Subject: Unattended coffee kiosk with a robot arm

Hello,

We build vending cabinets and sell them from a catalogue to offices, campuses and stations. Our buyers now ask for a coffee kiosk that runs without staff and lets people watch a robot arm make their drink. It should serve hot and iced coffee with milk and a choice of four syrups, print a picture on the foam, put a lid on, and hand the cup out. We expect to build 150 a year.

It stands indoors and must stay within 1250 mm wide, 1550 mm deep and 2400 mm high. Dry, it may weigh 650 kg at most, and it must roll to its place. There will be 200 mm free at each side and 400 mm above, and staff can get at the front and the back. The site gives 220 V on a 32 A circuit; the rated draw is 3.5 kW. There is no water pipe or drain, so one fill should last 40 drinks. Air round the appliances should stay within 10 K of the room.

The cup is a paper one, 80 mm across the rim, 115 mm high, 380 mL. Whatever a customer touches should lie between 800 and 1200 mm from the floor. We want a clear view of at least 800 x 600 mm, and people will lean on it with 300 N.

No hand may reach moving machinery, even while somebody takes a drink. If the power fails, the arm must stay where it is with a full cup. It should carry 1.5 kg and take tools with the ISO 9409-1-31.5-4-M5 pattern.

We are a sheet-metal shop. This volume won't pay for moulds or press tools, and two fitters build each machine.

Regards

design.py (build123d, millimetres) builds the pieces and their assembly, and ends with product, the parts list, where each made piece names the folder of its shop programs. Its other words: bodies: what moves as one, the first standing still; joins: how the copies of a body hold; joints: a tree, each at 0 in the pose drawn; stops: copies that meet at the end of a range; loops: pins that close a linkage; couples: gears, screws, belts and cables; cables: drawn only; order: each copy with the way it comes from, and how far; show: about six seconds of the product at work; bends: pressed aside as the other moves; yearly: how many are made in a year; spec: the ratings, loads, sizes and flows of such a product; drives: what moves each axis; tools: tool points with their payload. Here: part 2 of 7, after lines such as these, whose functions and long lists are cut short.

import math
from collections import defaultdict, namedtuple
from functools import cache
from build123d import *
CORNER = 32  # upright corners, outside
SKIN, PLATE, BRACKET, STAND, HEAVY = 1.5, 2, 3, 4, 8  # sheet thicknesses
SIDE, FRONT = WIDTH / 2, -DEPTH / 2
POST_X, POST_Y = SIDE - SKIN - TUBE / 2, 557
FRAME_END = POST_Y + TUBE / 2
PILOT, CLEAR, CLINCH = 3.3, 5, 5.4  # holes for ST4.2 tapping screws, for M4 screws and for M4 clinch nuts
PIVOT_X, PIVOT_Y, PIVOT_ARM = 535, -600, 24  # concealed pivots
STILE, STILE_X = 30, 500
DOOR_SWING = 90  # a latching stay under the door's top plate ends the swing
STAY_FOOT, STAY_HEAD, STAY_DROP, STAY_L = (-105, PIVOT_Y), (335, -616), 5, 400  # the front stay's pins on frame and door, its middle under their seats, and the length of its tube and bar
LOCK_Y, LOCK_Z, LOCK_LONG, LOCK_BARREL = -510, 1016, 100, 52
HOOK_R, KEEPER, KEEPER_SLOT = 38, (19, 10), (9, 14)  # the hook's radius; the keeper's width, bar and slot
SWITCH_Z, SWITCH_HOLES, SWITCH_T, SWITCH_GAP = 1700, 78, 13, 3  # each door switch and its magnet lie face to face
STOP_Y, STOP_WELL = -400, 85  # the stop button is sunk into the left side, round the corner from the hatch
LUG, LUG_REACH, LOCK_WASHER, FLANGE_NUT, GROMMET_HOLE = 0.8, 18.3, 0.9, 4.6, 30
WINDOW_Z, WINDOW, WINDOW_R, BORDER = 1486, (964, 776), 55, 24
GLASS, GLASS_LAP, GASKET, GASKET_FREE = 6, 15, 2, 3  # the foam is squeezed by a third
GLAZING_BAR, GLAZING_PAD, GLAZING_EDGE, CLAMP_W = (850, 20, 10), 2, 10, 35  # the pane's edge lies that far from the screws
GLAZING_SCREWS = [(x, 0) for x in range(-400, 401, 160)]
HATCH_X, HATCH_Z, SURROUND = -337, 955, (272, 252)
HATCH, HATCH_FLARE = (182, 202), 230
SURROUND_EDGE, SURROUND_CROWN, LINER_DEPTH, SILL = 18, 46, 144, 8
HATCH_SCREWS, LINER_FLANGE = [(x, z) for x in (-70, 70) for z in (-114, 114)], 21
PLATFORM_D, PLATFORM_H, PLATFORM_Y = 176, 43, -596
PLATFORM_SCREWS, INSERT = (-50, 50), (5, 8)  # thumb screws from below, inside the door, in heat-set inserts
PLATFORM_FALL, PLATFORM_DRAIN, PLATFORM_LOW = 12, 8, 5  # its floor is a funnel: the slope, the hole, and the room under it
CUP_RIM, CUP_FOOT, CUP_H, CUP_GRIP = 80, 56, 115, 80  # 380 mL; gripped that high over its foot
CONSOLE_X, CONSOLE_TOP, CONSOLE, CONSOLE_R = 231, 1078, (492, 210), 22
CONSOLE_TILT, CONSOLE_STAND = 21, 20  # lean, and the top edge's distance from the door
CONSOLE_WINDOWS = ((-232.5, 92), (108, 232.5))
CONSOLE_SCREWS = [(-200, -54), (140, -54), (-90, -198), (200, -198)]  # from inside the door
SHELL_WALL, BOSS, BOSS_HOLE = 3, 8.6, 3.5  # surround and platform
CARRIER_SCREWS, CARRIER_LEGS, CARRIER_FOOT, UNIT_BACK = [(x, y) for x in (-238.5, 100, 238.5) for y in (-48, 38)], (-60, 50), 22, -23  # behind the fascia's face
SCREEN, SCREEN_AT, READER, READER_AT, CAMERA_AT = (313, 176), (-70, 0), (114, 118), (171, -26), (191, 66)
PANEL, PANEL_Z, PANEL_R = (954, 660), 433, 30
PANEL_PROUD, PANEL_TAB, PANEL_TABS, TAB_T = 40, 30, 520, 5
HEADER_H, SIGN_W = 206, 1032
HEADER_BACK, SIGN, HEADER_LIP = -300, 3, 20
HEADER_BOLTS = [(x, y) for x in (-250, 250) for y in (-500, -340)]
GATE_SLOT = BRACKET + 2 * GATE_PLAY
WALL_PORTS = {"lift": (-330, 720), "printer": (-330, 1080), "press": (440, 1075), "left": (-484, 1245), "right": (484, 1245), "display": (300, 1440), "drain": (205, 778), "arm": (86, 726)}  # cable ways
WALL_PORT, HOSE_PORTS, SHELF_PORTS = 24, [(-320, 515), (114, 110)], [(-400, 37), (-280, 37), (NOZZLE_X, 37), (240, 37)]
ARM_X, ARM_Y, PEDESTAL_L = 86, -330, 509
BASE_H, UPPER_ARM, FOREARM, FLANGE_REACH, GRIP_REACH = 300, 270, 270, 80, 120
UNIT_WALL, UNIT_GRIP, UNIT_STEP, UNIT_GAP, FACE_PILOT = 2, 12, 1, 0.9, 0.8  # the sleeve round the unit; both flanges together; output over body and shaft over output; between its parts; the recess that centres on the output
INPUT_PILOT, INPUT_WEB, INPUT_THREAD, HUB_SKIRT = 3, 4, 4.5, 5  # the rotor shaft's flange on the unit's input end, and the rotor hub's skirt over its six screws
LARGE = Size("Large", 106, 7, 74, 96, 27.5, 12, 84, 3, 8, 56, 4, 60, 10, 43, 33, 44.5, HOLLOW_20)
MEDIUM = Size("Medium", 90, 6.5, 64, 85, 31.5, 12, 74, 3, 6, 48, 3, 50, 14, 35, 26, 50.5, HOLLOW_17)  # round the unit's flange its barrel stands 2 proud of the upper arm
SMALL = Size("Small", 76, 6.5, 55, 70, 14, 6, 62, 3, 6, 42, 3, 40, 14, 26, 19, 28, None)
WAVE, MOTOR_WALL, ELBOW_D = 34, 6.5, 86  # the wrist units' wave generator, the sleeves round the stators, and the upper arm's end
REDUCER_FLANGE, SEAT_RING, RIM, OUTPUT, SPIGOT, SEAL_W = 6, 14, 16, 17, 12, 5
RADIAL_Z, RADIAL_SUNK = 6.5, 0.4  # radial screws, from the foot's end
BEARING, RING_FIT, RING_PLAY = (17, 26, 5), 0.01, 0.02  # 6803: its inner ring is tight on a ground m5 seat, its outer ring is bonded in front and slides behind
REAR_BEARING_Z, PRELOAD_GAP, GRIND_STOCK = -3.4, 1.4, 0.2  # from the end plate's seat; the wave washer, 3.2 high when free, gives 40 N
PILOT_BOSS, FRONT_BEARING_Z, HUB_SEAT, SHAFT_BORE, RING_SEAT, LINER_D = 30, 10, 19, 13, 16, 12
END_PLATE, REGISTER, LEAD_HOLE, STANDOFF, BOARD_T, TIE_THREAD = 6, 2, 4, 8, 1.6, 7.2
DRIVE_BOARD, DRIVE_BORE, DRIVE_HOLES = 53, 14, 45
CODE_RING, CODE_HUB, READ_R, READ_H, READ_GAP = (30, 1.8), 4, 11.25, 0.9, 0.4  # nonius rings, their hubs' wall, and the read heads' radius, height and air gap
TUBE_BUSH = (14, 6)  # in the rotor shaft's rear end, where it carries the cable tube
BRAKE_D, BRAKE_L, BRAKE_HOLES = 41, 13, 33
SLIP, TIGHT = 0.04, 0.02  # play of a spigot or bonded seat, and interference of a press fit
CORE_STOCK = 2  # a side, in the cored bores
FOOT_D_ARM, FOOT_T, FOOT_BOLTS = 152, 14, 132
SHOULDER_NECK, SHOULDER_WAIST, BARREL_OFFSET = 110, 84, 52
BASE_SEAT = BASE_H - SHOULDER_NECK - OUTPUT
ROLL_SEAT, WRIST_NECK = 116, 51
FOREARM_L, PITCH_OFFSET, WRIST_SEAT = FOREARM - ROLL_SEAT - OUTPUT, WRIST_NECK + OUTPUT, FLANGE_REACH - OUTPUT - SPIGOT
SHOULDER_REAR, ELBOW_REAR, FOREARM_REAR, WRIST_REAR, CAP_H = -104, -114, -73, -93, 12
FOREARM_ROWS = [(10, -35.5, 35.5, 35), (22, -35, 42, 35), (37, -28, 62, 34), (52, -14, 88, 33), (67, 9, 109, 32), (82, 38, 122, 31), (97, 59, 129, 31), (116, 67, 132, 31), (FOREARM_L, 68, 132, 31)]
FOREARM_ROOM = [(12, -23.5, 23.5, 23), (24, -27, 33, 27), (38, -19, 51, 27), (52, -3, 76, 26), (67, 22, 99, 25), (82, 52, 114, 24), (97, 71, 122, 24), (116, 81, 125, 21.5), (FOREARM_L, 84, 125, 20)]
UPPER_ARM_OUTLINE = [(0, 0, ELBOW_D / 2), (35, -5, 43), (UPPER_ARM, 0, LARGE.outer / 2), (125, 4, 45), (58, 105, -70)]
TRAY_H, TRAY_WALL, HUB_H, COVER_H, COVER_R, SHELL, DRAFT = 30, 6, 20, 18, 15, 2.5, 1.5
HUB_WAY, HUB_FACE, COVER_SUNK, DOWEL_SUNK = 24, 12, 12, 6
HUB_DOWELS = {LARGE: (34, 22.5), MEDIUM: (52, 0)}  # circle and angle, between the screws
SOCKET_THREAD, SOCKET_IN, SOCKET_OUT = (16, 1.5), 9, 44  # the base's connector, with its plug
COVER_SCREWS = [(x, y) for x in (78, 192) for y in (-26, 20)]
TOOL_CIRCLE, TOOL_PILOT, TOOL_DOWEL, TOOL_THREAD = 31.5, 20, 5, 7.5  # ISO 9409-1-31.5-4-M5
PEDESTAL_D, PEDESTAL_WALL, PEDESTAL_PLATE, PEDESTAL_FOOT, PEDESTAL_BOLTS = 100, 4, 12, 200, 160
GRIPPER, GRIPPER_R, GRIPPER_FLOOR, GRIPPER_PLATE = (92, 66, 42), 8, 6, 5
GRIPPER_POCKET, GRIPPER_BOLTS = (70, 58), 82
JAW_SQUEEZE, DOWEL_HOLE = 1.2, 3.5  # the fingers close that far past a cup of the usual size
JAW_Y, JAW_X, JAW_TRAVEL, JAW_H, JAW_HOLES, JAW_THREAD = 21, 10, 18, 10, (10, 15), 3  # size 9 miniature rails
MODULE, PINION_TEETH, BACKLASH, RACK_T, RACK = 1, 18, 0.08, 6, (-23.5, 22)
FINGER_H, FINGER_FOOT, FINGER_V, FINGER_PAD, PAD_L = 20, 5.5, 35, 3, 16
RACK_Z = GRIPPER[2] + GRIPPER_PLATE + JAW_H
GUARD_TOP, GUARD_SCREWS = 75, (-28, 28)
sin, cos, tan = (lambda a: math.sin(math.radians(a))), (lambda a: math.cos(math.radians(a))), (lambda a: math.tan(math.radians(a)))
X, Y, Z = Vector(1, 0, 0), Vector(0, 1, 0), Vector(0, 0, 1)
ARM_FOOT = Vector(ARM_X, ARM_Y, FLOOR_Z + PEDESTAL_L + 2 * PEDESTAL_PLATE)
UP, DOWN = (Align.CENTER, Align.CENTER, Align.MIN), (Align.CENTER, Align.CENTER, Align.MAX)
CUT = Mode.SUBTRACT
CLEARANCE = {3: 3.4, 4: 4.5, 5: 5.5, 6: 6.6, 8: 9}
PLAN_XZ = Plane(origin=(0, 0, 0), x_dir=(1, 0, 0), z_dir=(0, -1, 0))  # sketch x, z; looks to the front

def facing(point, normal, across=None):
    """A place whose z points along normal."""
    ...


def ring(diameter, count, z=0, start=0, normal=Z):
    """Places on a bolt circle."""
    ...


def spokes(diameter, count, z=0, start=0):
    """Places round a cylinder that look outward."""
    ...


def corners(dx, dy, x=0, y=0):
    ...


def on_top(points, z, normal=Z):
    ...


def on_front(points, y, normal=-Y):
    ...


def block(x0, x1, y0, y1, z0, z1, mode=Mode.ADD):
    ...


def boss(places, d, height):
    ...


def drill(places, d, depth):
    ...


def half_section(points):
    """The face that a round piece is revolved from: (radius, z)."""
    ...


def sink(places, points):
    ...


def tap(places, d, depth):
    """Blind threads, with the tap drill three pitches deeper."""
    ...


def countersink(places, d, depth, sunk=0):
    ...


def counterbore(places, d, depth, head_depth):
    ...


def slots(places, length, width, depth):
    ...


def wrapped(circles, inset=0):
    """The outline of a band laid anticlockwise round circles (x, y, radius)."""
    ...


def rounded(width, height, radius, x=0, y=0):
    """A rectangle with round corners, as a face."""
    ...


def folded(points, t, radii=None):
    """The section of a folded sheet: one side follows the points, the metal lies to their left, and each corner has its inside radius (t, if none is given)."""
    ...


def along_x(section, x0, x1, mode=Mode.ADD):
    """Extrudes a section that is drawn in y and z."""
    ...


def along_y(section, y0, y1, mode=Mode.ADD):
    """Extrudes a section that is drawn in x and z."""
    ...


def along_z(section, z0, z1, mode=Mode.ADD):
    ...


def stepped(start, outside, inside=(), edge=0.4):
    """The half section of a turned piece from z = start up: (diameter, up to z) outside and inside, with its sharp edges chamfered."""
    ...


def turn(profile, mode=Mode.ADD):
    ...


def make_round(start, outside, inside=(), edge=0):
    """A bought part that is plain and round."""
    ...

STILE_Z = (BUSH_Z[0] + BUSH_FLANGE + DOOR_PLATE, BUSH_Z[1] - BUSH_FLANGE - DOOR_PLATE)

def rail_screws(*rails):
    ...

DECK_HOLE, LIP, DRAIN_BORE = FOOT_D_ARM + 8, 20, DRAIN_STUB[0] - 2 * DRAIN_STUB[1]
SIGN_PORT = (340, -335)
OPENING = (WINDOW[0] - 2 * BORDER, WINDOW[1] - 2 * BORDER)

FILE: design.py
@cache
def make_keeper():
    """Lies level with the lock's axis, so that a pull on the door does not turn the hook in its slot."""
    inner, bar = STILE / 2 - STILE_X, LOCK_Y - FRONT - HOOK_R + 0.2
    with BuildPart() as keeper:
        block(inner - KEEPER[0], inner, SKIN + STILE, bar + KEEPER[1], -STAND / 2, STAND / 2)
        fillet(keeper.edges().filter_by(Axis.Z).group_by(Axis.Y)[-1], 3)
        along_z(rounded(*KEEPER_SLOT, 1, LOCK_BARREL + 3 - SIDE, bar - KEEPER_SLOT[1] / 2), -STAND, STAND, CUT)
    return keeper.part


@cache
def make_lock_body():
    """Flush handle lock: z = 0 is the panel's face, x is up."""
    with BuildPart() as lock:
        with Locations((0, 0, -LOCK_BARREL / 2)):
            Cylinder(9.5, LOCK_BARREL)
            Box(19, 16, LOCK_BARREL, mode=Mode.INTERSECT)
        along_z(rounded(LOCK_LONG, 30, 10), 0, 3)
        drill([Pos(0, 0, 3)], 13.1, LOCK_BARREL + 3)
        drill([Pos(0, 0, 3)], 15.1, 2)
    return lock.part


@cache
def make_lock_plug():
    with BuildPart() as plug:
        turn(stepped(-LOCK_BARREL - 0.1, [(13, 1), (15, 3)], edge=0))
        block(-4, 4, -4, 4, -LOCK_BARREL - 3, -LOCK_BARREL)
        block(-4, 4, -0.8, 0.8, -12, 3, CUT)  # keyway
        drill([facing((0, 0, -LOCK_BARREL - 3), -Z)], 4, 10)
    return plug.part


@cache
def make_lock_cam():
    """Its hook reaches along -y; the ramp at its tip draws the door in by 3."""
    hook = [(10, 0), (14, 44), (8, 48), (-2, 48), (-13, 45), (-13, HOOK_R + 3), (-4, HOOK_R), (4, HOOK_R), (4, 20), (-8, 6)]
    with BuildPart() as cam:
        along_z(Face(Wire.make_polygon([(x, -out) for x, out in hook])), -LOCK_BARREL - 3.1, -LOCK_BARREL - 0.1)
        boss([Pos(0, 0, -LOCK_BARREL - 3.1)], 21, 3)
        block(-4.03, 4.03, -4.03, 4.03, -LOCK_BARREL - 3, -LOCK_BARREL, CUT)
        drill([Pos(0, 0, -LOCK_BARREL)], 4.4, 4)
    return cam.part


def switch_holes(z):
    return on_top([(k * SWITCH_HOLES / 2, 0) for k in (-1, 1)], z)


@cache
def make_door_switch():
    """The switch, or its magnet in the same case."""
    with BuildPart() as switch:
        along_z(rounded(88, 25, 3), 0, SWITCH_T)
        drill(switch_holes(SWITCH_T), 4.5, SWITCH_T)
        drill(switch_holes(SWITCH_T), 8.6, 7)
    return switch.part


MAGNET_Y = -FRAME_END - FRONT - 2 * SWITCH_T - SWITCH_GAP


@cache
def make_magnet_bracket():
    side = -STILE_X - STILE / 2
    with BuildPart() as bracket:
        along_z(folded([(side, 10), (side, MAGNET_Y), (side - 29, MAGNET_Y)], PLATE), -50, 50)
        drill(on_front([(-POST_X, k * SWITCH_HOLES / 2) for k in (-1, 1)], MAGNET_Y, Y), PILOT, PLATE)
    return bracket.part


STAY_BOSS = (25, 14)
STAY_SEAT = STILE_Z[1] - STAY_BOSS[1]
STAY_SHUT = math.dist(STAY_FOOT, STAY_HEAD)
STAY_STROKE = round((Vector(PIVOT_X, PIVOT_Y) + (Vector(STAY_HEAD) - Vector(PIVOT_X, PIVOT_Y)).rotate(Axis.Z, DOOR_SWING) - Vector(STAY_FOOT)).length - STAY_SHUT, 2)


@cache
def make_stay_boss():
    d, high = STAY_BOSS
    with BuildPart() as stay_boss:
        Cylinder(d / 2, high, align=UP)
        drill([Pos(0, 0, high)], 8, high)
    return stay_boss.part


def stay_eye(x):
    boss([Pos(x, 0, -STAY_DROP)], 22, 9.6)
    drill([facing((x, 0, -STAY_DROP), -Z)], 10.2, 10)


@cache
def make_stay_tube():
    """Lies along x from its pin on the frame."""
    start = STAY_SHUT - STAY_L
    with BuildPart() as tube:
        block(0, 20, -8, 8, -3.5, 3.5)
        along_x(rounded(23, 7, 1.5), 16, STAY_L)
        block(start, start + 12 + STAY_STROKE, -10.2, 10.2, -2.1, 2.1, CUT)
        block(start, STAY_L, -7.1, 7.1, -2.1, 2.1, CUT)
        along_z(rounded(40, 14, 5, STAY_L - 30), 3.5, 8)  # thumb latch; its sprung pawl, which drops into the bar, is left out
        stay_eye(0)
    return tube.part


@cache
def make_stay_bar():
    start = STAY_SHUT - STAY_L
    with BuildPart() as bar:
        block(start, STAY_SHUT, -7, 7, -2, 2)
        block(start, start + 12, -10, 10, -2, 2)
        drill([Pos(STAY_L - 30 - STAY_STROKE, 0, 2)], 5, 4)  # for the pawl
        stay_eye(STAY_SHUT)
    return bar.part


STOP_DEEP = 78


@cache
def make_stop_station():
    """A mushroom button in a well; z = 0 is the panel's face."""
    with BuildPart() as station:
        turn(stepped(-STOP_DEEP, [(44, -40), (STOP_WELL, 0), (LOCK_LONG - 2, 2)], edge=0.8))
        drill([Pos(0, 0, 2)], STOP_WELL - 7, 38)
        turn(stepped(-36, [(30, -26), (22, -18), (40, -2)], edge=3))
    return station.part


@cache
def make_box(length, width, high, radius=2):
    """A bought unit in a plain case, standing on z = 0."""
    with BuildPart() as case:
        along_z(rounded(length, width, radius), 0, high)
    return case.part


# ---------------------------------------------------------------- window, hatch, console and raised panel
PANE = (OPENING[0] + 2 * GLASS_LAP, OPENING[1] + 2 * GLASS_LAP)


@cache
def make_window_ring(outside, radius, thickness):
    with BuildPart() as frame:
        with BuildSketch():
            RectangleRounded(*outside, radius)
            RectangleRounded(*OPENING, WINDOW_R - BORDER, mode=CUT)
        extrude(amount=thickness)
    return frame.part


BAR_HEEL = GLAZING_EDGE - GLAZING_PAD - GLAZING_BAR[1]


@cache
def make_glazing_bar():
    """z = 0 is welded to the skin, and the pane lies toward +y."""
    length, width, high = GLAZING_BAR
    with BuildPart() as bar:
        block(-length / 2, length / 2, BAR_HEEL, BAR_HEEL + width, 0, high)
        drill(on_top(GLAZING_SCREWS, high), 4, high)
    return bar.part


@cache
def make_glazing_strip():
    """Carries the pane's edge; the clamp squeezes its other leg by a sixth."""
    length, back = GLAZING_BAR[0], GASKET + GLASS
    with BuildPart() as strip:
        block(-length / 2, length / 2, GLAZING_EDGE - GLAZING_PAD, GLAZING_EDGE + 12, GASKET, back + 1.2 * GLAZING_PAD)
        block(-length / 2, length / 2, GLAZING_EDGE, GLAZING_EDGE + 12, GASKET, back, CUT)
    return strip.part


@cache
def make_glass_clamp():
    length, _, seat = GLAZING_BAR
    with BuildPart() as clamp:
        along_z(rounded(length, CLAMP_W, 3, 0, BAR_HEEL + CLAMP_W / 2), seat, seat + BRACKET)
        drill(on_top(GLAZING_SCREWS, seat + BRACKET), CLEAR, BRACKET)
    return clamp.part


def peg(points, d, length):
    """Cuts from y = 0 to the front: the room of a boss, or its hole."""
    drill(on_front(points, 0, Y), d, length)

@cache
def surround_body(inset=0):
    """The hatch's surround as a solid, or with an inset the room inside it; y = 0 lies on the door, and the origin is the middle of the hatch."""
    w, h = SURROUND[0] / 2 - inset, SURROUND[1] / 2 - inset
    edge, deep, more = inset - SURROUND_EDGE, SURROUND_CROWN + 1, 1.15 * inset
    shield = Face(Wire([Edge.make_three_point_arc((-w, edge), (0, inset - SURROUND_CROWN), (w, edge)), *Wire.make_polygon([(w, edge), (w, 0), (-w, 0), (-w, edge)], close=False).edges()]))
    mouth = [PLAN_XZ.offset(out) * rounded(width + 2 * more, HATCH[1] + 2 * inset, 10 + inset).outer_wire() for out, width in ((0, HATCH[0]), (26, HATCH_FLARE), (deep, HATCH_FLARE))]
    with BuildPart() as body:
        along_z(shield, -h, h)
        fillet(body.edges().filter_by(Axis.Z).group_by(Axis.Y)[0], 6 - inset)
        add(Solid.make_loft(mouth, ruled=True), mode=CUT)
    return body.part


@cache
def make_hatch_surround():
    with BuildPart() as room:
        add(surround_body(SHELL_WALL))
        peg(HATCH_SCREWS, BOSS, SURROUND_CROWN)
    with BuildPart() as surround:
        add(surround_body())
        add(room.part, mode=CUT)
        peg(HATCH_SCREWS, BOSS_HOLE, 14)
    return surround.part


@cache
def make_hatch_liner():
    """The lower half of the hatch's tunnel; y = 0 lies on the door's back, and the gate runs in front of its sides."""
    w, low = HATCH[0] / 2 + SKIN, -HATCH[1] / 2 - SKIN
    with BuildPart() as liner:
        along_y(folded([(-w, 0), (-w, low), (w, low), (w, 0)], SKIN), GATE_SLOT, LINER_DEPTH)
        along_x(folded([(20, low + SKIN), (0, low + SKIN), (0, low - LINER_FLANGE)], SKIN), 3 * SKIN - w, w - 3 * SKIN)
        drill(on_front([p for p in HATCH_SCREWS if p[1] < 0], 0), CLEAR, SKIN)
        drill(on_top([(x, PLATFORM_Y - FRONT - SKIN) for x in PLATFORM_SCREWS], low + SKIN), CLEAR, SKIN)
        drill([Pos(0, PLATFORM_Y - FRONT - SKIN, low + SKIN)], DRAIN_BORE, SKIN)  # the drain below, the sensor's lead above
    return liner.part


SILLS = (GATE_SLOT + 2, LINER_DEPTH - SKIN)  # two sills make a tray of the liner's floor


@cache
def make_platform():
    """A funnel on a skirt, with a rebate for its grid; it drips into the liner's outlet, and what spills beside it gets there through three notches."""
    r, hole = PLATFORM_D / 2 - SHELL_WALL, PLATFORM_DRAIN / 2
    nose, sill = hole + SHELL_WALL, FRONT + SKIN + SILLS[0] - PLATFORM_Y
    under, over = PLATFORM_LOW + (r - nose) * tan(PLATFORM_FALL), PLATFORM_LOW + SHELL_WALL + (r - hole) * tan(PLATFORM_FALL)
    with BuildPart() as platform:
        Cylinder(PLATFORM_D / 2, PLATFORM_H, align=UP)
        fillet(platform.edges().group_by(Axis.Z)[0], 9)
        turn([(0, 0), (r - 9, 0), (r - 9, 2), (r, 11), (r, under), (nose, PLATFORM_LOW), (nose, 2), (hole, 2), (hole, PLATFORM_LOW + SHELL_WALL), (r, over), (r, PLATFORM_H), (0, PLATFORM_H)], CUT)
        drill([Pos(0, 0, PLATFORM_H)], PLATFORM_D - SHELL_WALL, SKIN)
        block(-PLATFORM_D, PLATFORM_D, sill - 2.5, sill + 2.5, 0, SILL + 1, CUT)
        with PolarLocations(r, 3, 30, 180):
            Box(24, 16, 4, align=UP, mode=CUT)
        boss(on_top([(x, 0) for x in PLATFORM_SCREWS], 0), 12, 16)
        drill(on_top([(x, 0) for x in PLATFORM_SCREWS], 0, -Z), INSERT[0], INSERT[1] + 2)
    return platform.part


@cache
def make_platform_grid():
    with BuildPart() as grid:
        Cylinder((PLATFORM_D - SHELL_WALL - 0.8) / 2, SKIN, align=DOWN)
        for row in range(-5, 6):
            slots([Pos(0, 13 * row)], 2 * round(math.sqrt(74 ** 2 - (13 * row) ** 2)), 5, SKIN)
    return grid.part


CUP_SLOPE = (CUP_RIM - 3 - CUP_FOOT) / 2 / CUP_H


@cache
def make_cup():
    r, top = CUP_FOOT / 2, CUP_FOOT / 2 + CUP_SLOPE * (CUP_H - 3)
    with BuildPart() as cup:
        turn([(0, 5), (r - 0.6, 5), (r - 0.8, 0), (r, 0), (top, CUP_H - 3), (CUP_RIM / 2, CUP_H - 3), (CUP_RIM / 2, CUP_H), (top - 0.3, CUP_H), (r - 0.1, 5.6), (0, 5.6)])
    return cup.part


FASCIA = 3
FASCIA_AT = facing(Vector(0, -CONSOLE_STAND, 0) + Vector(0, -sin(CONSOLE_TILT), -cos(CONSOLE_TILT)) * CONSOLE[1] / 2, (0, -cos(CONSOLE_TILT), sin(CONSOLE_TILT)), X)


def on_door(y):
    """Where the door lies behind a height of the fascia, as y and z."""
    return y, -CONSOLE_STAND / cos(CONSOLE_TILT) - (CONSOLE[1] / 2 - y) * tan(CONSOLE_TILT)


@cache
def make_console():
    """A strip that runs square from the fascia's back to the door."""
    deep = on_door(-CONSOLE[1])[1]
    with BuildPart() as wedge:
        along_z(rounded(*CONSOLE, CONSOLE_R), deep, -FASCIA)
        split(bisect_by=Plane((0, *on_door(0)), z_dir=(0, -sin(CONSOLE_TILT), cos(CONSOLE_TILT))).offset(SKIN * sin(CONSOLE_TILT)))
    with BuildPart() as console:
        add(Solid.thicken(Shell(wedge.faces().filter_by(lambda face: abs(face.normal_at().Z) < 0.01)), -SKIN))
        block(-0.1, 0.1, 0, CONSOLE[1], deep, 0, CUT)  # the seam, which is welded
    return console.part


@cache
def make_console_face():
    """The ledge that the fascia is bonded to."""
    with BuildPart() as face:
        along_z(rounded(CONSOLE[0] - 2 * SKIN, CONSOLE[1] - 2 * SKIN, CONSOLE_R - SKIN), -FASCIA - PLATE, -FASCIA)
        for left, right in CONSOLE_WINDOWS:
            along_z(rounded(right - left, CONSOLE[1] - 20, 6, (left + right) / 2), -FASCIA - PLATE, -FASCIA, CUT)
        drill(on_top(CARRIER_SCREWS, -FASCIA), 4.2, PLATE)
    return face.part


@cache
def make_fascia():
    with BuildPart() as fascia:
        along_z(rounded(*CONSOLE, CONSOLE_R), -FASCIA, 0)
        for size, at in ((SCREEN, SCREEN_AT), (READER, READER_AT)):
            along_z(rounded(size[0] + 0.6, size[1] + 0.6, 3.3, *at), -FASCIA, 0, CUT)
        drill([Pos(*CAMERA_AT)], 20.6, FASCIA)
    return fascia.part


UNITS = {"Touchscreen": (SCREEN_AT, corners(75, 75)), "Payment reader": (READER_AT, [(-40, 36), (40, -14)]), "Camera": (CAMERA_AT, [(0, 0)])}  # place and threads; the screen's are VESA 75, M4
UNIT_SCREWS = [(at[0] + x, at[1] + y) for at, holes in UNITS.values() for x, y in holes]


def unit_holes(name):
    return on_top(UNITS[name][1], UNIT_BACK, -Z)


@cache
def make_fascia_unit(name, size, deep):
    """Touchscreen or payment reader: its glass is flush with the fascia, and its back is screwed to the carrier."""
    with BuildPart() as unit:
        along_z(rounded(*size, 3), -FASCIA, 0)
        along_z(rounded(size[0] + 8, size[1] + 8, 5), -FASCIA - deep, -FASCIA)
        along_z(rounded(100, 100, 5), UNIT_BACK, -FASCIA)
        drill(unit_holes(name), 4, 8)
    return unit.part


@cache
def make_camera():
    with BuildPart() as camera:
        turn(stepped(UNIT_BACK, [(30, -FASCIA), (20, 0)], edge=0.5))
        drill(unit_holes("Camera"), 4, 8)
    return camera.part


@cache
def make_unit_carrier():
    """Its feet take a push on screen or reader straight to the door."""
    w, back, (low, high), leg_end = CONSOLE[0] / 2 - SKIN - 1, UNIT_BACK - PLATE, CARRIER_LEGS, CAMERA_AT[0] - 25
    lower = [on_door(low - CARRIER_FOOT), on_door(low), (low, back)]
    with BuildPart() as carrier:
        along_x(folded(lower + [(high, back), on_door(high), on_door(high + CARRIER_FOOT)], PLATE), -w, leg_end)
        along_x(folded(lower + [(high - 3 * PLATE, back)], PLATE), leg_end, w)
        along_z(rounded(30, 50, 6, CAMERA_AT[0], CAMERA_AT[1] - 14), back, UNIT_BACK)
        drill(on_top(UNIT_SCREWS, UNIT_BACK), CLEAR, PLATE)
        drill(on_top(CARRIER_SCREWS, UNIT_BACK), CLEARANCE[3] + 0.2, PLATE)
        drill([FASCIA_AT.inverse() * at for at in on_front(CONSOLE_SCREWS, 0, Y)], PILOT, PLATE)
        slots([Pos(x, -27, UNIT_BACK) for x in (40, 135)], 60, 28, PLATE)  # for the plugs
    return carrier.part


@cache
def make_panel_face():
    with BuildPart() as face:
        along_z(rounded(PANEL[0] - SKIN, PANEL[1] - SKIN, PANEL_R - SKIN / 2), 0, SKIN)
    return face.part


@cache
def make_panel_rim():
    """Half of the raised panel's rim, from the middle of one end to the middle of the other."""
    w, h = PANEL[0] / 2, PANEL[1] / 2
    with BuildPart() as rim:
        along_z(folded([(-w, 0), (-w, -h), (w, -h), (w, 0)], SKIN, [PANEL_R - SKIN] * 2), 0, PANEL_PROUD - SKIN)
        drill(on_front([(0, PANEL_PROUD / 2)], -h), 14, SKIN)  # drain and vent
    return rim.part


@cache
def make_panel_tab():
    with BuildPart() as tab:
        along_z(rounded(40, PANEL_TAB, 2), 0, TAB_T)
        drill([Pos(0, 0, TAB_T)], 5, TAB_T)
    return tab.part


# ---------------------------------------------------------------- header: y = 0 is its face
HEADER_DEEP = HEADER_BACK - FRONT


@cache
def make_header_body():
    end, inside = SIGN_W / 2, CORNER - SKIN
    with BuildPart() as body:
        along_z(folded([(end, 0), (SIDE, 0), (SIDE, HEADER_DEEP), (-SIDE, HEADER_DEEP), (-SIDE, 0), (-end, 0)], SKIN, [inside, SKIN, SKIN, inside]), 0, HEADER_H)
    return body.part


@cache
def make_header_plate(lid):
    """Tray or lid, with a lip that carries the sign."""
    edge, start = SIDE - SKIN, SIGN + 2 * SKIN
    with BuildPart() as plate:
        along_z(Face(wrapped([(SIDE - CORNER, CORNER, CORNER - SKIN), (edge - 3, HEADER_DEEP - SKIN - 3, 3), (3 - edge, HEADER_DEEP - SKIN - 3, 3), (CORNER - SIDE, CORNER, CORNER - SKIN)])), 0, SKIN)
        block(-SIDE, SIDE, 0, start, 0, SKIN, CUT)
        along_x(folded([(SIGN, HEADER_LIP), (SIGN, 0), (start + 10, 0)], SKIN), 4 - SIGN_W / 2, SIGN_W / 2 - 4)
        if lid:
            drill(on_top([(x, y - FRONT) for x, y in rail_screws(-POST_Y)], SKIN), 12, SKIN)  # vents, and the driver's way to the roof screws
        else:
            drill(on_top([(x, y - FRONT) for x, y in HEADER_BOLTS], SKIN), 8.7, SKIN)
            drill(on_top([(x, y - FRONT) for x, y in rail_screws(-POST_Y)], SKIN), WALL_PORT, SKIN)
            drill([Pos(SIGN_PORT[0], SIGN_PORT[1] - FRONT, SKIN)], GROMMET_HOLE + 10, SKIN)
    return plate.part


@cache
def make_sign():
    with BuildPart() as sign:
        along_z(rounded(SIGN_W - 1, HEADER_H - 2, 1), 0, SIGN)
    return sign.part


# ---------------------------------------------------------------- joint cartridges
def unit_z(size):
    """The lower face of a hollow unit's flange."""
    return OUTPUT - size.unit.rise


def unit_at(size, angle=0):
    return Pos(0, 0, unit_z(size)) * Rot(0, 0, angle) if size.unit else Location()


def output_angle(size):
    return 180 / size.unit.screws if size is MEDIUM else 0


def input_z(size):
    """The end of a hollow unit's input shaft."""
    return OUTPUT + UNIT_STEP - size.unit.length


def seat_z(size):
    """The cartridge's seat in its casting."""
    return unit_z(size) + size.unit.thick - UNIT_GRIP if size.unit else 0


def seat_bore(size):
    return size.body + 2 * UNIT_WALL if size.unit else size.body


def stator_z(size):
    """The stator stack's front face."""
    return input_z(size) - INPUT_WEB - HUB_SKIRT if size.unit else -size.depth - 6


def plate_z(size):
    """The end plate's seat on the sleeve."""
    return -size.depth - size.sleeve


def board_z(size):
    return plate_z(size) - END_PLATE - STANDOFF


def shaft_end(size):
    return board_z(size) + 2.5


def tie_holes(size, z):
    return ring(size.motor + 7, 3, z, 90, -Z)


def seat_holes(size, z):
    return ring(size.bolt_circle, size.bolts, z, 180 / size.bolts)


def output_holes(size, z):
    """The threads in the reducer's output face."""
    return ring(size.unit.circle, size.unit.screws, z, output_angle(size)) if size.unit else ring(size.out_circle, size.out_bolts, z)


def input_holes(size, z):
    return ring(size.unit.in_circle, 6, z, 0, -Z)


def lead_at(size):
    """Where the motor's and the brake's leads pass the end plate."""
    return Vector(size.motor / 2 - 3, 0, 0)


@cache
def make_hollow_housing(size):  # its gears, bearings and both shaft seals lie inside and are left out
    """The unit's three parts have their origin on the flange's lower face."""
    unit, depth = size.unit, size.depth + unit_z(size)
    with BuildPart() as housing:
        turn(stepped(-depth, [(size.body, unit.rise - UNIT_STEP)], edge=0.8))
        Cylinder(unit.flange / 2, unit.thick, align=UP)
        drill(ring(size.bolt_circle, size.bolts, unit.thick), 3.5, unit.thick)
        with BuildSketch(Plane.XY.offset(-0.8 * depth)):  # joint of the input cover
            Circle(size.body / 2 + 1)
            Circle(size.body / 2 - 0.4, mode=CUT)
        extrude(amount=0.5, mode=CUT)
        drill(ring(0.86 * size.body, 6, -depth, 30, -Z), 0.07 * size.body, 2)  # its sunk screws
        drill([Pos(0, 0, unit.rise)], unit.face + UNIT_GAP, unit.rise - 2)
        Hole((unit.shaft + UNIT_GAP) / 2)
    return housing.part


@cache
def make_hollow_output(size):
    unit = size.unit
    with BuildPart() as output:
        turn(stepped(2.3, [(unit.face, unit.rise)], edge=0.5))
        drill(ring(unit.circle, unit.screws, unit.rise), size.out_bolt, unit.thread)
        drill([Pos(0, 0, unit.rise)], unit.shaft + 5, 1)  # seat of the shaft's seal
        Hole((unit.shaft + UNIT_GAP) / 2)
    return output.part


@cache
def make_hollow_input(size):
    """The wave generator's hollow shaft, which runs in the unit's own two bearings."""
    unit, low = size.unit, input_z(size) - unit_z(size)
    with BuildPart() as shaft:
        turn(stepped(low, [(unit.input, -size.depth - unit_z(size) - 0.4), (unit.shaft, low + unit.length)], [(unit.bore, low + unit.length)], 0))
        drill(ring(unit.in_circle, 6, low, 0, -Z), 3, INPUT_THREAD)
        chamfer(shaft.faces().sort_by(Axis.Z)[-1].edges(), 0.5)
    return shaft.part


@cache
def make_reducer_housing(size):
    """Circular spline and the crossed roller bearing's outer ring."""
    with BuildPart() as housing:
        turn(stepped(-size.depth, [(size.body - SLIP, 0), (size.recess - 1, REDUCER_FLANGE), (size.body, 9)], [(size.motor + 1, 1.5 - size.depth), (WAVE + 2, 0.3), (size.body - 11.9, 9)]))
        drill(seat_holes(size, REDUCER_FLANGE), CLEARANCE[size.bolt], REDUCER_FLANGE)
        drill(tie_holes(size, -size.depth), 3, 8)
    return housing.part


@cache
def make_reducer_output(size):
    """Flexspline and the crossed roller bearing's inner ring."""
    with BuildPart() as output:
        turn(stepped(2 - size.depth, [(WAVE + 1.7, 0.4), (size.body - 12, 9.1), (size.body, OUTPUT)], [(WAVE + 0.2, 1), (PILOT_BOSS, OUTPUT)], 0))
        drill(output_holes(size, OUTPUT), size.out_bolt, 7)
    return output.part


def make_wave_generator(size):  # round here, with its flexible bearing as one piece
    return make_round(2 - size.depth, ((WAVE, 10 - size.depth),), ((HUB_SEAT, 10 - size.depth),), 0.4)


def flange_profile(size, tool=False):
    top, shoulder = OUTPUT + SPIGOT, FRONT_BEARING_Z + BEARING[2]
    if size.unit:
        return stepped(OUTPUT - FACE_PILOT, [(size.body - SLIP, top)], [(size.unit.face + SLIP, OUTPUT), (size.unit.shaft + 2, OUTPUT + 2 * UNIT_STEP), (LINER_D, top)], 0.5)
    bores = [(BEARING[1] + RING_PLAY, shoulder), (BEARING[1] - 3, shoulder + 1), (LINER_D, top - 5 * tool)] + [(TOOL_PILOT, top)] * tool
    return stepped(FRONT_BEARING_Z, [(PILOT_BOSS - SLIP, OUTPUT), (size.body - SLIP, top)], bores, 0.5)


def head_depth(size):
    return size.out_bolt + 1


def radial_depth(size):
    return 11.5 if size is LARGE else 7.5


def tool_holes(z):
    return ring(TOOL_CIRCLE, 4, z, 45)


def hub_dowel(size, z, x=0):
    """Clocks the upper arm on a flange."""
    circle, angle = HUB_DOWELS[size]
    return [Pos(x, 0) * at for at in ring(circle, 1, z, angle)]


@cache
def make_output_flange(size, kind):
    """The spigot that the next link sits on; kind says how that is screwed: "radial", "axial", or "tool" for ISO 9409-1-31.5-4-M5."""
    top, between = OUTPUT + SPIGOT, 180 / size.out_bolts
    with BuildPart() as flange:
        turn(flange_profile(size, kind == "tool"))
        counterbore(output_holes(size, top), size.out_bolt, SPIGOT, head_depth(size))
        if kind == "radial":
            tap(spokes(size.body - SLIP, size.out_bolts, OUTPUT + RADIAL_Z, between), 4, radial_depth(size))
        elif kind == "axial":
            drill(ring(size.out_circle, size.out_bolts, top, between), 4, SPIGOT)
            drill(hub_dowel(size, top), TOOL_DOWEL - TIGHT, DOWEL_SUNK)
        else:
            tap(tool_holes(top), 5, TOOL_THREAD)
            drill([Pos(0, TOOL_CIRCLE / 2, top)], TOOL_DOWEL, 7)
    return flange.part


def tube_profile(size):
    low, high = board_z(size) - 9, OUTPUT + SPIGOT - (1 if size.unit else 6)
    return stepped(low, [(LINER_D - SLIP, low + 6), (LINER_D, high - 8), (LINER_D - SLIP, high)], [(LINER_D - 2, high)], 0.3)


@cache
def make_cable_tube(size):
    """Turns with the output, keeps the leads off the rotor shaft, and carries the output's magnet ring."""
    with BuildPart() as tube:
        turn(tube_profile(size))
    return tube.part


def make_cable_liner(size):
    return make_round(board_z(size) - 10, ((LINER_D - 2 - SLIP, OUTPUT + SPIGOT + 1),), ((LINER_D - 3, OUTPUT + SPIGOT + 1),))


def ground_seats(size):
    """Diameter, from and to, of the seats for the rear bearing, the wave generator and the front bearing."""
    plate, journal = plate_z(size), BEARING[0] + RING_FIT
    return [(journal, plate - END_PLATE, plate + REAR_BEARING_Z + BEARING[2]), (HUB_SEAT + TIGHT, 2 - size.depth, FRONT_BEARING_Z), (journal, FRONT_BEARING_Z, FRONT_BEARING_Z + BEARING[2])]


def shaft_profile(size, stock=0):
    if size.unit:  # it hangs on the unit's input end, centred on its h7 diameter
        end, face, d = shaft_end(size), input_z(size), size.unit.input
        return stepped(end, [(RING_SEAT - SLIP, plate_z(size) - END_PLATE), (HUB_SEAT - SLIP, face - INPUT_WEB), (d + 5, face + INPUT_PILOT)],
                       [(TUBE_BUSH[0], end + TUBE_BUSH[1]), (SHAFT_BORE, face), (d + RING_PLAY, face + INPUT_PILOT)], 0.3)
    rear, hub, front = [(d + stock, to) for d, _, to in ground_seats(size)]
    seats = [(RING_SEAT - SLIP, plate_z(size) - END_PLATE), rear, (size.rotor - SLIP, stator_z(size)), (size.rotor + 3, 2 - size.depth), hub, front]
    return stepped(shaft_end(size), seats, [(TUBE_BUSH[0], shaft_end(size) + TUBE_BUSH[1]), (SHAFT_BORE, front[1])], 0.3)


@cache
def make_rotor_shaft(size):
    with BuildPart() as shaft:
        turn(shaft_profile(size))
        if size.unit:
            drill(input_holes(size, input_z(size) - INPUT_WEB), CLEARANCE[3], INPUT_WEB)
    return shaft.part


def hub_profile(size):
    front, circle = stator_z(size), size.unit.in_circle
    skirt = min(circle + 9.5, size.gap - 1)  # no nearer to the stator than the magnets
    return stepped(front - size.stack, [(size.rotor - SLIP, front), (skirt, front + HUB_SKIRT)], [(HUB_SEAT, front + 1.5), (circle + 6.5, front + HUB_SKIRT)], 0.3)


@cache
def make_rotor_hub(size):
    """Carries the magnet ring; it goes on after the shaft's screws, and its skirt stops on the shaft's flange."""
    with BuildPart() as hub:
        turn(hub_profile(size))
    return hub.part


def sleeve_profile(size):
    outside, stator = size.motor + 2 * MOTOR_WALL, (size.motor + SLIP, stator_z(size))
    if size.unit:  # its H7 bore takes the unit's whole body, and the unit's screws clamp its flange
        return stepped(plate_z(size), [(outside, -size.depth - 4), (seat_bore(size) - SLIP, seat_z(size)), (size.unit.flange, unit_z(size))], [stator, (size.motor - 3, -size.depth - 1), (size.body, unit_z(size))], 0.3)
    return stepped(plate_z(size), [(outside, -size.depth), (size.motor + 1 - SLIP, 1.3 - size.depth)], [stator, (size.motor - 3, 1.3 - size.depth)], 0.3)


@cache
def make_motor_sleeve(size):
    with BuildPart() as sleeve:
        turn(sleeve_profile(size))
        if size.unit:
            drill(seat_holes(size, unit_z(size)), CLEARANCE[size.bolt], unit_z(size) - seat_z(size))
            tap(tie_holes(size, plate_z(size)), 3, TIE_THREAD)
        else:
            drill(tie_holes(size, plate_z(size)), CLEARANCE[3], size.sleeve)
    return sleeve.part


def plate_profile(size):
    bores = [(BEARING[1] - 4, REGISTER)] if size.unit else [(BEARING[1] - 4, REAR_BEARING_Z - PRELOAD_GAP), (BEARING[1] + RING_PLAY, REGISTER)]
    return stepped(-END_PLATE, [(size.motor + 2 * MOTOR_WALL, 0), (size.motor, REGISTER)], bores)


def standoff_places(z):
    return ring(DRIVE_HOLES, 3, z, 30, -Z)


def brake_places(z):
    return ring(BRAKE_HOLES, 3, z, 60, -Z)


@cache
def make_end_plate(size):
    with BuildPart() as plate:
        turn(plate_profile(size))
        drill(tie_holes(size, -END_PLATE), CLEARANCE[3], END_PLATE)
        drill([facing(lead_at(size) - Z * END_PLATE, -Z)], LEAD_HOLE, END_PLATE + REGISTER)
        drill(standoff_places(-END_PLATE), 3, END_PLATE + REGISTER)
        if size is not SMALL:
            drill(brake_places(-END_PLATE), CLEARANCE[3], END_PLATE + REGISTER)
    return plate.part


@cache
def make_stator(size):
    with BuildPart() as stator:
        turn(stepped(-size.stack, [(size.motor, 0)], [(size.gap, 0)], 0))
        with Locations((0, 0, -size.stack / 2)):
            with PolarLocations(size.gap / 2, 12 if size is SMALL else 18):
                Box(2.4, 1.2, size.stack, mode=CUT)  # slot mouths
    return stator.part


def make_winding(size):
    return make_round(0, ((size.motor - 4, 4),), ((size.gap + 1.5, 4),), 1)


def make_magnet_rotor(size):
    return make_round(-size.stack, ((size.gap - 1, 0),), ((size.rotor, 0),))


@cache
def make_brake_body():
    """Coil, springs, armature and counter plate; z = 0 lies on the end plate."""
    with BuildPart() as brake:
        turn(stepped(0, [(BRAKE_D, BRAKE_L)], [(24, 8), (BRAKE_D - 3, 11), (24, BRAKE_L)], 0))
        drill(brake_places(0), 3, 6)
    return brake.part


def make_brake_disc():
    return make_round(4, ((23, 8.1), (BRAKE_D - 4, 10.9), (23, BRAKE_L)), ((HUB_SEAT, BRAKE_L),))


def make_lip_seal(size):
    """As sold: its rim and its lip are squeezed when it is fitted."""
    return make_round(0, ((size.recess + 0.2, SEAL_W),), ((size.recess - 3, 1.5), (size.body - 0.6, 3), (size.body + 2, SEAL_W)))


def hub_screw(bore):
    return [facing((bore / 2 + CODE_HUB, 0, 4), X)]


@cache
def make_encoder_ring(bore):
    """z = 0 is the face with two tracks of 32 and 31 pole pairs, whose field dies away within 2 mm; a steel hub backs it."""
    high = STANDOFF - READ_H - READ_GAP
    with BuildPart() as code_ring:
        turn(stepped(0, [CODE_RING, (bore + 2 * CODE_HUB, high - 0.5), (bore + 3, high)], [(bore, high)], 0))
        drill(hub_screw(bore), 3, CODE_HUB + 1)
    return code_ring.part


@cache
def make_drive_board():
    with BuildPart() as board:
        with BuildSketch():
            Circle(DRIVE_BOARD / 2)
            Circle(DRIVE_BORE / 2, mode=CUT)
            with PolarLocations(DRIVE_HOLES / 2, 3, -30):
                Circle(1.6, mode=CUT)
        extrude(amount=BOARD_T)
    return board.part


def cap_holes(size, z, normal=Z):
    return ring(size.outer - size.wall, 3, z, 0, normal)


@cache
def make_cap(size):
    r = size.outer / 2
    with BuildPart() as room:
        Cylinder(r - SHELL, CAP_H - SHELL, align=UP)
        fillet(room.edges().group_by(Axis.Z)[-1], CAP_H - 2 - SHELL)
        drill(cap_holes(size, CAP_H), 11, CAP_H)
    with BuildPart() as cap:
        Cylinder(r, CAP_H, align=UP)
        fillet(cap.edges().group_by(Axis.Z)[-1], CAP_H - 2)
        add(room.part, mode=CUT)
        drill(cap_holes(size, CAP_H), CLEARANCE[3], CAP_H)
        slots([Rot(0, 0, a) * Pos(r, 0, CAP_H) for a in (0, 120, 240)], size.wall + 6.6, 6.6, CAP_H - 4)
    return cap.part


# ---------------------------------------------------------------- arm castings: each lies about its own joint, and parts in y = 0
Mouth = namedtuple("Mouth", "kind size at")  # a machined opening: "seat" takes a cartridge, "foot" sits on a flange, "rear" takes a cap
Casting = namedtuple("Casting", "skin room mouths")


def barrel(size, rear):
    return Solid.make_cylinder(size.outer / 2, RIM - rear, Plane.XY.offset(rear))


def barrel_room(size, rear):
    """The cored room of a joint's barrel, with stock in the bores."""
    room, bore, recess, seat = size.outer / 2 - size.wall, seat_bore(size) / 2 - CORE_STOCK, size.recess / 2 - CORE_STOCK, seat_z(size)
    section = half_section([(0, rear), (room, rear), (room, seat + bore - room - SEAT_RING), (bore, seat - SEAT_RING), (bore, seat + CORE_STOCK), (recess, seat + CORE_STOCK + 3), (recess, RIM), (0, RIM)])
    return Solid.revolve(section.fillet_2d(3, [v for v in section.vertices() if v.X > bore + 1 and rear + 1 < v.Z < RIM - 1]), 360, Axis.Z)


def foot_bore(size):
    return size.body - 8


def blend(first, second, radius):
    """Two bodies as one, with a fillet where they meet."""
    both = first.fuse(second)
    seam = [edge for edge in both.edges() if edge.geom_type == GeomType.BSPLINE and max(body.shell().distance_to(edge @ t) for body in (first, second) for t in (0.2, 0.5, 0.8)) < 0.01]
    return both.solid().fillet(radius, seam)


def machine(mouth):
    size, at = mouth.size, mouth.at
    if mouth.kind == "seat":
        recess, bore, seat = size.recess / 2, seat_bore(size) / 2, seat_z(size)
        sink([at], [(0, RIM), (recess + 0.5, RIM), (recess, RIM - 0.5), (recess, seat), (bore + 0.5, seat), (bore, seat - 0.5), (bore, seat - SEAT_RING - 3), (0, seat - SEAT_RING - 3)])
        tap([at * hole for hole in seat_holes(size, seat)], size.bolt, 2 * size.bolt + 1.2)
    elif mouth.kind == "foot":
        sink([at], [(0, 0), (size.body / 2 + 0.5, 0), (size.body / 2, -0.5), (size.body / 2, -SPIGOT), (0, -SPIGOT)])
        countersink([at * hole for hole in spokes(size.outer, size.out_bolts, -RADIAL_Z, 180 / size.out_bolts)], 4, (size.outer - size.body) / 2 + 1, RADIAL_SUNK)
    elif mouth.kind == "rear":
        tap([at * hole for hole in cap_holes(size, 0)], 3, 7)


def rear_at(z):
    return facing((0, 0, z), -Z, X)


def machined(casting):
    with BuildPart() as link:
        add(casting.skin)
        add(casting.room, mode=CUT)
        for mouth in casting.mouths:
            machine(mouth)
    return link.part


@cache
def base_casting():
    r, foot, low = LARGE.outer / 2, FOOT_D_ARM / 2, -BASE_SEAT
    with BuildPart() as skin:
        turn([(0, low), (foot, low), (foot - 0.5, low + FOOT_T - 1.5), (r, low + FOOT_T + 2.5), (r, RIM), (0, RIM)])
        fillet(skin.edges().filter_by(GeomType.CIRCLE).filter_by(lambda e: abs(e.radius - r) < 0.1).sort_by(Axis.Z)[0], 5)
    return Casting(skin.part, barrel_room(LARGE, low), [Mouth("seat", LARGE, Location()), Mouth("plate", LARGE, rear_at(low))])


BASE_SOCKET = facing((-LARGE.outer / 2, 0, WALL_PORTS["arm"][1] - ARM_FOOT.Z - BASE_SEAT), -X, Y)


def foot_holes(z):
    return ring(FOOT_BOLTS, 4, z, 45)


@cache
def make_base():
    with BuildPart() as base:
        add(machined(base_casting()))
        drill(foot_holes(FOOT_T + 6 - BASE_SEAT), CLEARANCE[8], FOOT_T + 6)
        drill(foot_holes(FOOT_T + 6 - BASE_SEAT), 15, 8)  # spot faces
        drill([BASE_SOCKET], SOCKET_THREAD[0], SOCKET_IN)
    return base.part

@cache
def shoulder_casting():
    foot = facing((-SHOULDER_NECK, 0, -BARREL_OFFSET), -X, Z)
    r, waist, bore = LARGE.outer / 2, SHOULDER_WAIST / 2, foot_bore(LARGE) / 2
    with BuildPart() as neck:
        turn([(0, 0), (r, 0), (r, -16), (waist, -42), (waist, -SHOULDER_NECK), (0, -SHOULDER_NECK)])
        rings = neck.edges().filter_by(GeomType.CIRCLE).sort_by(Axis.Z)
        fillet(rings[1], 30)
        fillet(neck.edges().filter_by(GeomType.CIRCLE).sort_by(Axis.Z)[-2], 12)
    with BuildPart() as room:
        turn([(0, 0), (bore, 0), (bore, -SPIGOT - 3), (bore + 6, -SPIGOT - 9), (waist - LARGE.wall, -40), (waist - LARGE.wall - 2, -SHOULDER_NECK), (0, -SHOULDER_NECK)])
    return Casting(blend(barrel(LARGE, SHOULDER_REAR), foot * neck.solid(), 6), barrel_room(LARGE, SHOULDER_REAR).fuse(foot * room.solid()),
                   [Mouth("seat", LARGE, Location()), Mouth("rear", LARGE, rear_at(SHOULDER_REAR)), Mouth("foot", LARGE, foot)])


ROLL_IN_ELBOW = facing((-ROLL_SEAT, 0, -BARREL_OFFSET), -X, Z)


@cache
def elbow_casting():
    return Casting(blend(barrel(MEDIUM, ELBOW_REAR), ROLL_IN_ELBOW * barrel(SMALL, -ROLL_SEAT), 6), barrel_room(MEDIUM, ELBOW_REAR).fuse(ROLL_IN_ELBOW * barrel_room(SMALL, -ROLL_SEAT)),
                   [Mouth("seat", MEDIUM, Location()), Mouth("rear", MEDIUM, rear_at(ELBOW_REAR)), Mouth("seat", SMALL, ROLL_IN_ELBOW)])


def forearm_loft(rows):
    return Solid.make_loft([Wire([Edge.make_ellipse((far - near) / 2, high, Plane((s - FOREARM_L, 0, PITCH_OFFSET - (near + far) / 2), x_dir=Z, z_dir=X))]) for s, near, far, high in rows])


@cache
def forearm_casting():
    foot = facing((-FOREARM_L, 0, PITCH_OFFSET), -X, Z)
    collar = foot * make_round(-17, ((SMALL.outer, 0),)).solid()
    skin = blend(barrel(SMALL, FOREARM_REAR), forearm_loft(FOREARM_ROWS), 5).fuse(collar)
    room = barrel_room(SMALL, FOREARM_REAR).fuse(forearm_loft(FOREARM_ROOM), foot * make_round(-SPIGOT - 1, ((foot_bore(SMALL) - 2, 0),)).solid())
    return Casting(skin, room, [Mouth("seat", SMALL, Location()), Mouth("rear", SMALL, rear_at(FOREARM_REAR)), Mouth("foot", SMALL, foot)])


@cache
def wrist_casting():
    foot = facing((-WRIST_NECK, 0, -WRIST_SEAT), -X, Z)
    r = SMALL.outer / 2
    with BuildPart() as neck:
        turn([(0, 0), (r, 0), (r, -SPIGOT), (r - 8, -SPIGOT - 14), (r - 8, -WRIST_NECK), (0, -WRIST_NECK)])
    room = foot * make_round(-WRIST_NECK, ((foot_bore(SMALL), 0),)).solid()
    return Casting(barrel(SMALL, WRIST_REAR).fuse(foot * neck.solid()), barrel_room(SMALL, WRIST_REAR).fuse(room),
                   [Mouth("seat", SMALL, Location()), Mouth("rear", SMALL, rear_at(WRIST_REAR)), Mouth("foot", SMALL, foot)])


@cache
def make_shoulder():
    return machined(shoulder_casting())


@cache
def make_elbow():
    return machined(elbow_casting())


@cache
def make_forearm():
    return machined(forearm_casting())


@cache
def make_wrist():
    return machined(wrist_casting())


# the upper arm lies along x from the elbow; z = 0 is its back
HUBS = [(0, MEDIUM), (UPPER_ARM, LARGE)]


def drafted(z0, z1, wall=0):
    """The upper arm's outline between two heights, which narrows toward its rim; or the inside of its wall, which widens."""
    return Solid.make_loft([Pos(0, 0, z) * wrapped(UPPER_ARM_OUTLINE, wall + (TRAY_H - z if wall else z) * tan(DRAFT)) for z in (z0, z1)], ruled=True)


def hub_holes(x, size, z):
    return [Pos(x, 0) * hole for hole in ring(size.out_circle, size.out_bolts, z, 180 / size.out_bolts)]


@cache
def upper_arm_casting(stock=0):
    with BuildPart() as room:
        add(drafted(TRAY_WALL, TRAY_H + stock, TRAY_WALL))
        fillet(room.edges().group_by(Axis.Z)[0], 3)
        for x, size in HUBS:
            r, top = size.outer / 2 - 2, HUB_H + CORE_STOCK
            along_y(Face(Wire.make_polygon([(x - r - 1, 0), (x + r + 1, 0), (x + r, top), (x - r, top)])), -70, 70, CUT)
        with Locations(*COVER_SCREWS):
            Cone(8, 6.5, HUB_H + CORE_STOCK, align=UP, mode=CUT)
    with BuildPart() as tray:
        add(drafted(-stock, TRAY_H + stock))
        add(room.part, mode=CUT)
    return tray.part


@cache
def make_upper_arm():
    with BuildPart() as arm:
        add(upper_arm_casting())
        for x, size in HUBS:
            sink([facing((x, 0, 0), -Z)], [(0, 0), (size.body / 2 + 0.5, 0), (size.body / 2, -0.5), (size.body / 2, -SPIGOT), (0, -SPIGOT)])
            drill([Pos(x, 0, HUB_H + CORE_STOCK)], size.out_circle + HUB_FACE, CORE_STOCK)
            drill([Pos(x, 0, HUB_H)], HUB_WAY, HUB_H)
            drill(hub_holes(x, size, HUB_H), CLEARANCE[4], HUB_H)
            drill(hub_dowel(size, HUB_H, x), TOOL_DOWEL + RING_PLAY, HUB_H)
        drill(on_top(COVER_SCREWS, HUB_H + CORE_STOCK), 14, CORE_STOCK)
        counterbore(on_top(COVER_SCREWS, 0, -Z), 4, HUB_H, COVER_SUNK)
    return arm.part


@cache
def make_arm_cover():
    """z = 0 lies on the upper arm's rim."""
    rim = TRAY_H * tan(DRAFT)
    with BuildPart() as room:
        extrude(Face(wrapped(UPPER_ARM_OUTLINE, rim + SHELL)), amount=COVER_H - SHELL, dir=Z)
        fillet(room.edges().group_by(Axis.Z)[-1], COVER_R - SHELL)
    with BuildPart() as cover:
        extrude(Face(wrapped(UPPER_ARM_OUTLINE, rim)), amount=COVER_H, dir=Z)
        fillet(cover.edges().group_by(Axis.Z)[-1], COVER_R)
        add(room.part, mode=CUT)
        boss(on_top(COVER_SCREWS, HUB_H - TRAY_H), 9, TRAY_H - HUB_H + COVER_H - 1.5)
        drill(on_top(COVER_SCREWS, HUB_H - TRAY_H, -Z), 2.8, 12)
    return cover.part


# ---------------------------------------------------------------- pedestal
@cache
def make_pedestal_tube():
    with BuildPart() as tube:
        turn(stepped(0, [(PEDESTAL_D, PEDESTAL_L)], [(PEDESTAL_D - 2 * PEDESTAL_WALL, PEDESTAL_L)], 0))
    return tube.part


@cache
def make_pedestal_foot():
    with BuildPart() as foot:
        along_z(rounded(PEDESTAL_FOOT, PEDESTAL_FOOT, 10), 0, PEDESTAL_PLATE)
        drill(on_top(corners(PEDESTAL_BOLTS, PEDESTAL_BOLTS), PEDESTAL_PLATE), CLEARANCE[8] + 1, PEDESTAL_PLATE)
    return foot.part


@cache
def make_pedestal_top():
    with BuildPart() as top:
        Cylinder(FOOT_D_ARM / 2 + 2, PEDESTAL_PLATE, align=UP)
        drill([Pos(0, 0, PEDESTAL_PLATE)], 70, PEDESTAL_PLATE)
        drill(foot_holes(PEDESTAL_PLATE), 8, PEDESTAL_PLATE)
    return top.part


# ---------------------------------------------------------------- gripper
PLATE_TOP = GRIPPER[2] + GRIPPER_PLATE
PLATE_HOLES, PLATE_THREAD = on_top([(k * GRIPPER_BOLTS / 2, 0) for k in (-1, 1)], GRIPPER[2]), 9
PILOT_H, GRIPPER_WAY, GRIP_MOTOR_L, MOTOR_SCREWS = 3, 11, 30, [(-12, 0), (12, 0)]
JAW_RAIL, JAW_RAIL_SCREWS, JAW_CARRIAGE = 84, (-30, -10, 30), 29
JAW_END = JAW_X + JAW_TRAVEL + JAW_CARRIAGE / 2
GRIP_R = CUP_FOOT / 2 + CUP_SLOPE * (CUP_GRIP + FINGER_H / 2 - 2) - 0.3  # the pads press 0.3 into the cup


def guard_holes(side, out=0):
    return [facing((x, side * (GRIPPER[1] / 2 + out), GRIPPER[2] - 8), Y * side) for x in GUARD_SCREWS]


@cache
def make_gripper_body():
    with BuildPart() as body:
        along_z(rounded(*GRIPPER[:2], GRIPPER_R), 0, GRIPPER[2])
        along_z(rounded(*GRIPPER_POCKET, GRIPPER_R), GRIPPER_FLOOR, GRIPPER[2], CUT)
        Cylinder((TOOL_PILOT - SLIP) / 2, PILOT_H, align=DOWN)
        drill([Pos(0, 0, GRIPPER_FLOOR)], GRIPPER_WAY, GRIPPER_FLOOR + PILOT_H)
        drill(tool_holes(GRIPPER_FLOOR), CLEARANCE[5], GRIPPER_FLOOR)
        drill([facing((0, TOOL_CIRCLE / 2, 0), -Z)], TOOL_DOWEL + 0.1, DOWEL_HOLE)
        tap(PLATE_HOLES, 4, PLATE_THREAD)
        drill(guard_holes(1) + guard_holes(-1), 3, 5)
    return body.part


@cache
def make_gripper_plate():
    with BuildPart() as plate:
        along_z(rounded(*GRIPPER[:2], GRIPPER_R), GRIPPER[2], PLATE_TOP)
        drill([Pos(0, 0, PLATE_TOP)], 12.2, GRIPPER_PLATE)
        countersink(on_top(MOTOR_SCREWS, PLATE_TOP), 3, GRIPPER_PLATE)
        drill(on_top([(k * GRIPPER_BOLTS / 2, 0) for k in (-1, 1)], PLATE_TOP), CLEARANCE[4], GRIPPER_PLATE)
        drill(on_top([(k * x, k * JAW_Y) for x in JAW_RAIL_SCREWS for k in (-1, 1)], PLATE_TOP), 3, GRIPPER_PLATE)
    return plate.part


@cache
def make_gripper_motor():
    with BuildPart() as motor:
        turn(stepped(-GRIP_MOTOR_L, [(30, -16), (32, 0), (12, 2)], [(0, -8), (5.1, 2)]))
        drill(on_top(MOTOR_SCREWS, 0), 3, 5)
    return motor.part


def involute(teeth, module, backlash):
    """The outline of a spur gear, with a tooth on +x."""
    pitch, base = teeth * module / 2, teeth * module / 2 * cos(20)
    tip, root = pitch + module, pitch - 1.25 * module
    roll = lambda r: math.degrees(math.sqrt(r * r - base * base) / base - math.acos(base / r))
    half = lambda r: math.degrees((math.pi * module / 2 - backlash) / 2 / pitch) + roll(pitch) - roll(max(r, base))
    at = lambda r, a: Vector(r * cos(a), r * sin(a))
    edges, radii = [], [base + (tip - base) * f for f in (0, 0.15, 0.4, 0.7, 1)]
    for a in (360 * k / teeth for k in range(teeth)):
        for side in (-1, 1):
            edges += [Edge.make_line(at(root, a + side * half(root)), at(base, a + side * half(base))), Edge.make_spline([at(r, a + side * half(r)) for r in radii])]
        edges += [Edge.make_three_point_arc(at(tip, a - half(tip)), at(tip, a), at(tip, a + half(tip))),
                  Edge.make_three_point_arc(at(root, a + half(root)), at(root, a + 180 / teeth), at(root, a + 360 / teeth - half(root)))]
    return Face(Wire(edges))


PINION_R, PINION_Z, PINION_H, PINION_BORE = PINION_TEETH * MODULE / 2, RACK_Z - 9, 14.5, 5
PINION_HUB, SHAFT_FLAT = (14, 6), 2
SET_HOLE = facing((PINION_HUB[0] / 2, 0, PINION_HUB[1] / 2), X)


@cache
def make_pinion():
    with BuildPart() as pinion:
        Cylinder(PINION_HUB[0] / 2, PINION_HUB[1], align=UP)
        along_z(involute(PINION_TEETH, MODULE, BACKLASH), PINION_HUB[1], PINION_H)
        drill([Pos(0, 0, PINION_H)], PINION_BORE, PINION_H)
        drill([SET_HOLE], 3, PINION_HUB[0] / 2)
    return pinion.part


@cache
def make_gripper_shaft():
    end = PINION_Z + PINION_H - GRIPPER[2]
    with BuildPart() as shaft:
        turn(stepped(-7.9, [(PINION_BORE - TIGHT, end)], edge=0.3))
        block(SHAFT_FLAT, PINION_BORE, -PINION_BORE, PINION_BORE, 4, end, CUT)
    return shaft.part


def jaw_holes(z):
    return on_top(corners(*JAW_HOLES, JAW_X, JAW_Y), z)


RACK_BACK = JAW_Y + 10.5
RACK_GAPS = [math.pi * MODULE * (k + 0.5) for k in range(-8, 3)]


@cache
def make_rack():
    tip, root = PINION_R - MODULE, PINION_R + 1.25 * MODULE
    half = lambda y: (math.pi * MODULE / 2 + BACKLASH) / 2 + (PINION_R - y) * tan(20)
    with BuildPart() as rack:
        block(RACK[0], RACK[1], tip, RACK_BACK, 0, RACK_T)
        for x in RACK_GAPS:
            along_z(Face(Wire.make_polygon([(x - half(tip), tip), (x + half(tip), tip), (x + half(root), root), (x - half(root), root)])), 0, RACK_T, CUT)
        drill(jaw_holes(RACK_T), CLEARANCE[3], RACK_T)
    return rack.part


def finger_outline():
    """The finger seen from above, in x and z."""
    cup, foot, r = Vector(0, GRIP_REACH), RACK_Z + RACK_T, GRIP_R + FINGER_PAD
    on_face = lambda side, along, out=0: cup + Vector(cos(FINGER_V), side * sin(FINGER_V)) * (r + out) + Vector(-sin(FINGER_V), side * cos(FINGER_V)) * along
    knee = on_face(-1, PAD_L / 2 + 2)
    with BuildSketch() as outline:
        with BuildLine():
            Polyline((knee.X + 10, knee.Y), (knee.X + 10, foot), (JAW_SQUEEZE, foot), (JAW_SQUEEZE, foot + FINGER_FOOT), (knee.X, foot + FINGER_FOOT), knee, cup + X * (r / cos(FINGER_V)), on_face(1, PAD_L / 2 + 1), on_face(1, PAD_L / 2 + 1, 5))
            ThreePointArc(on_face(1, PAD_L / 2 + 1, 5), cup + X * (r / cos(FINGER_V) + 5), (knee.X + 10, knee.Y))
        make_face()
        hollow = [Vector(knee.X, foot + FINGER_FOOT), cup + X * (r / cos(FINGER_V)), Vector(knee.X + 10, knee.Y)]
        fillet([v for v in outline.vertices() if any((Vector(v) - p).length < 0.01 for p in hollow)], 5.5)
    return outline.face()
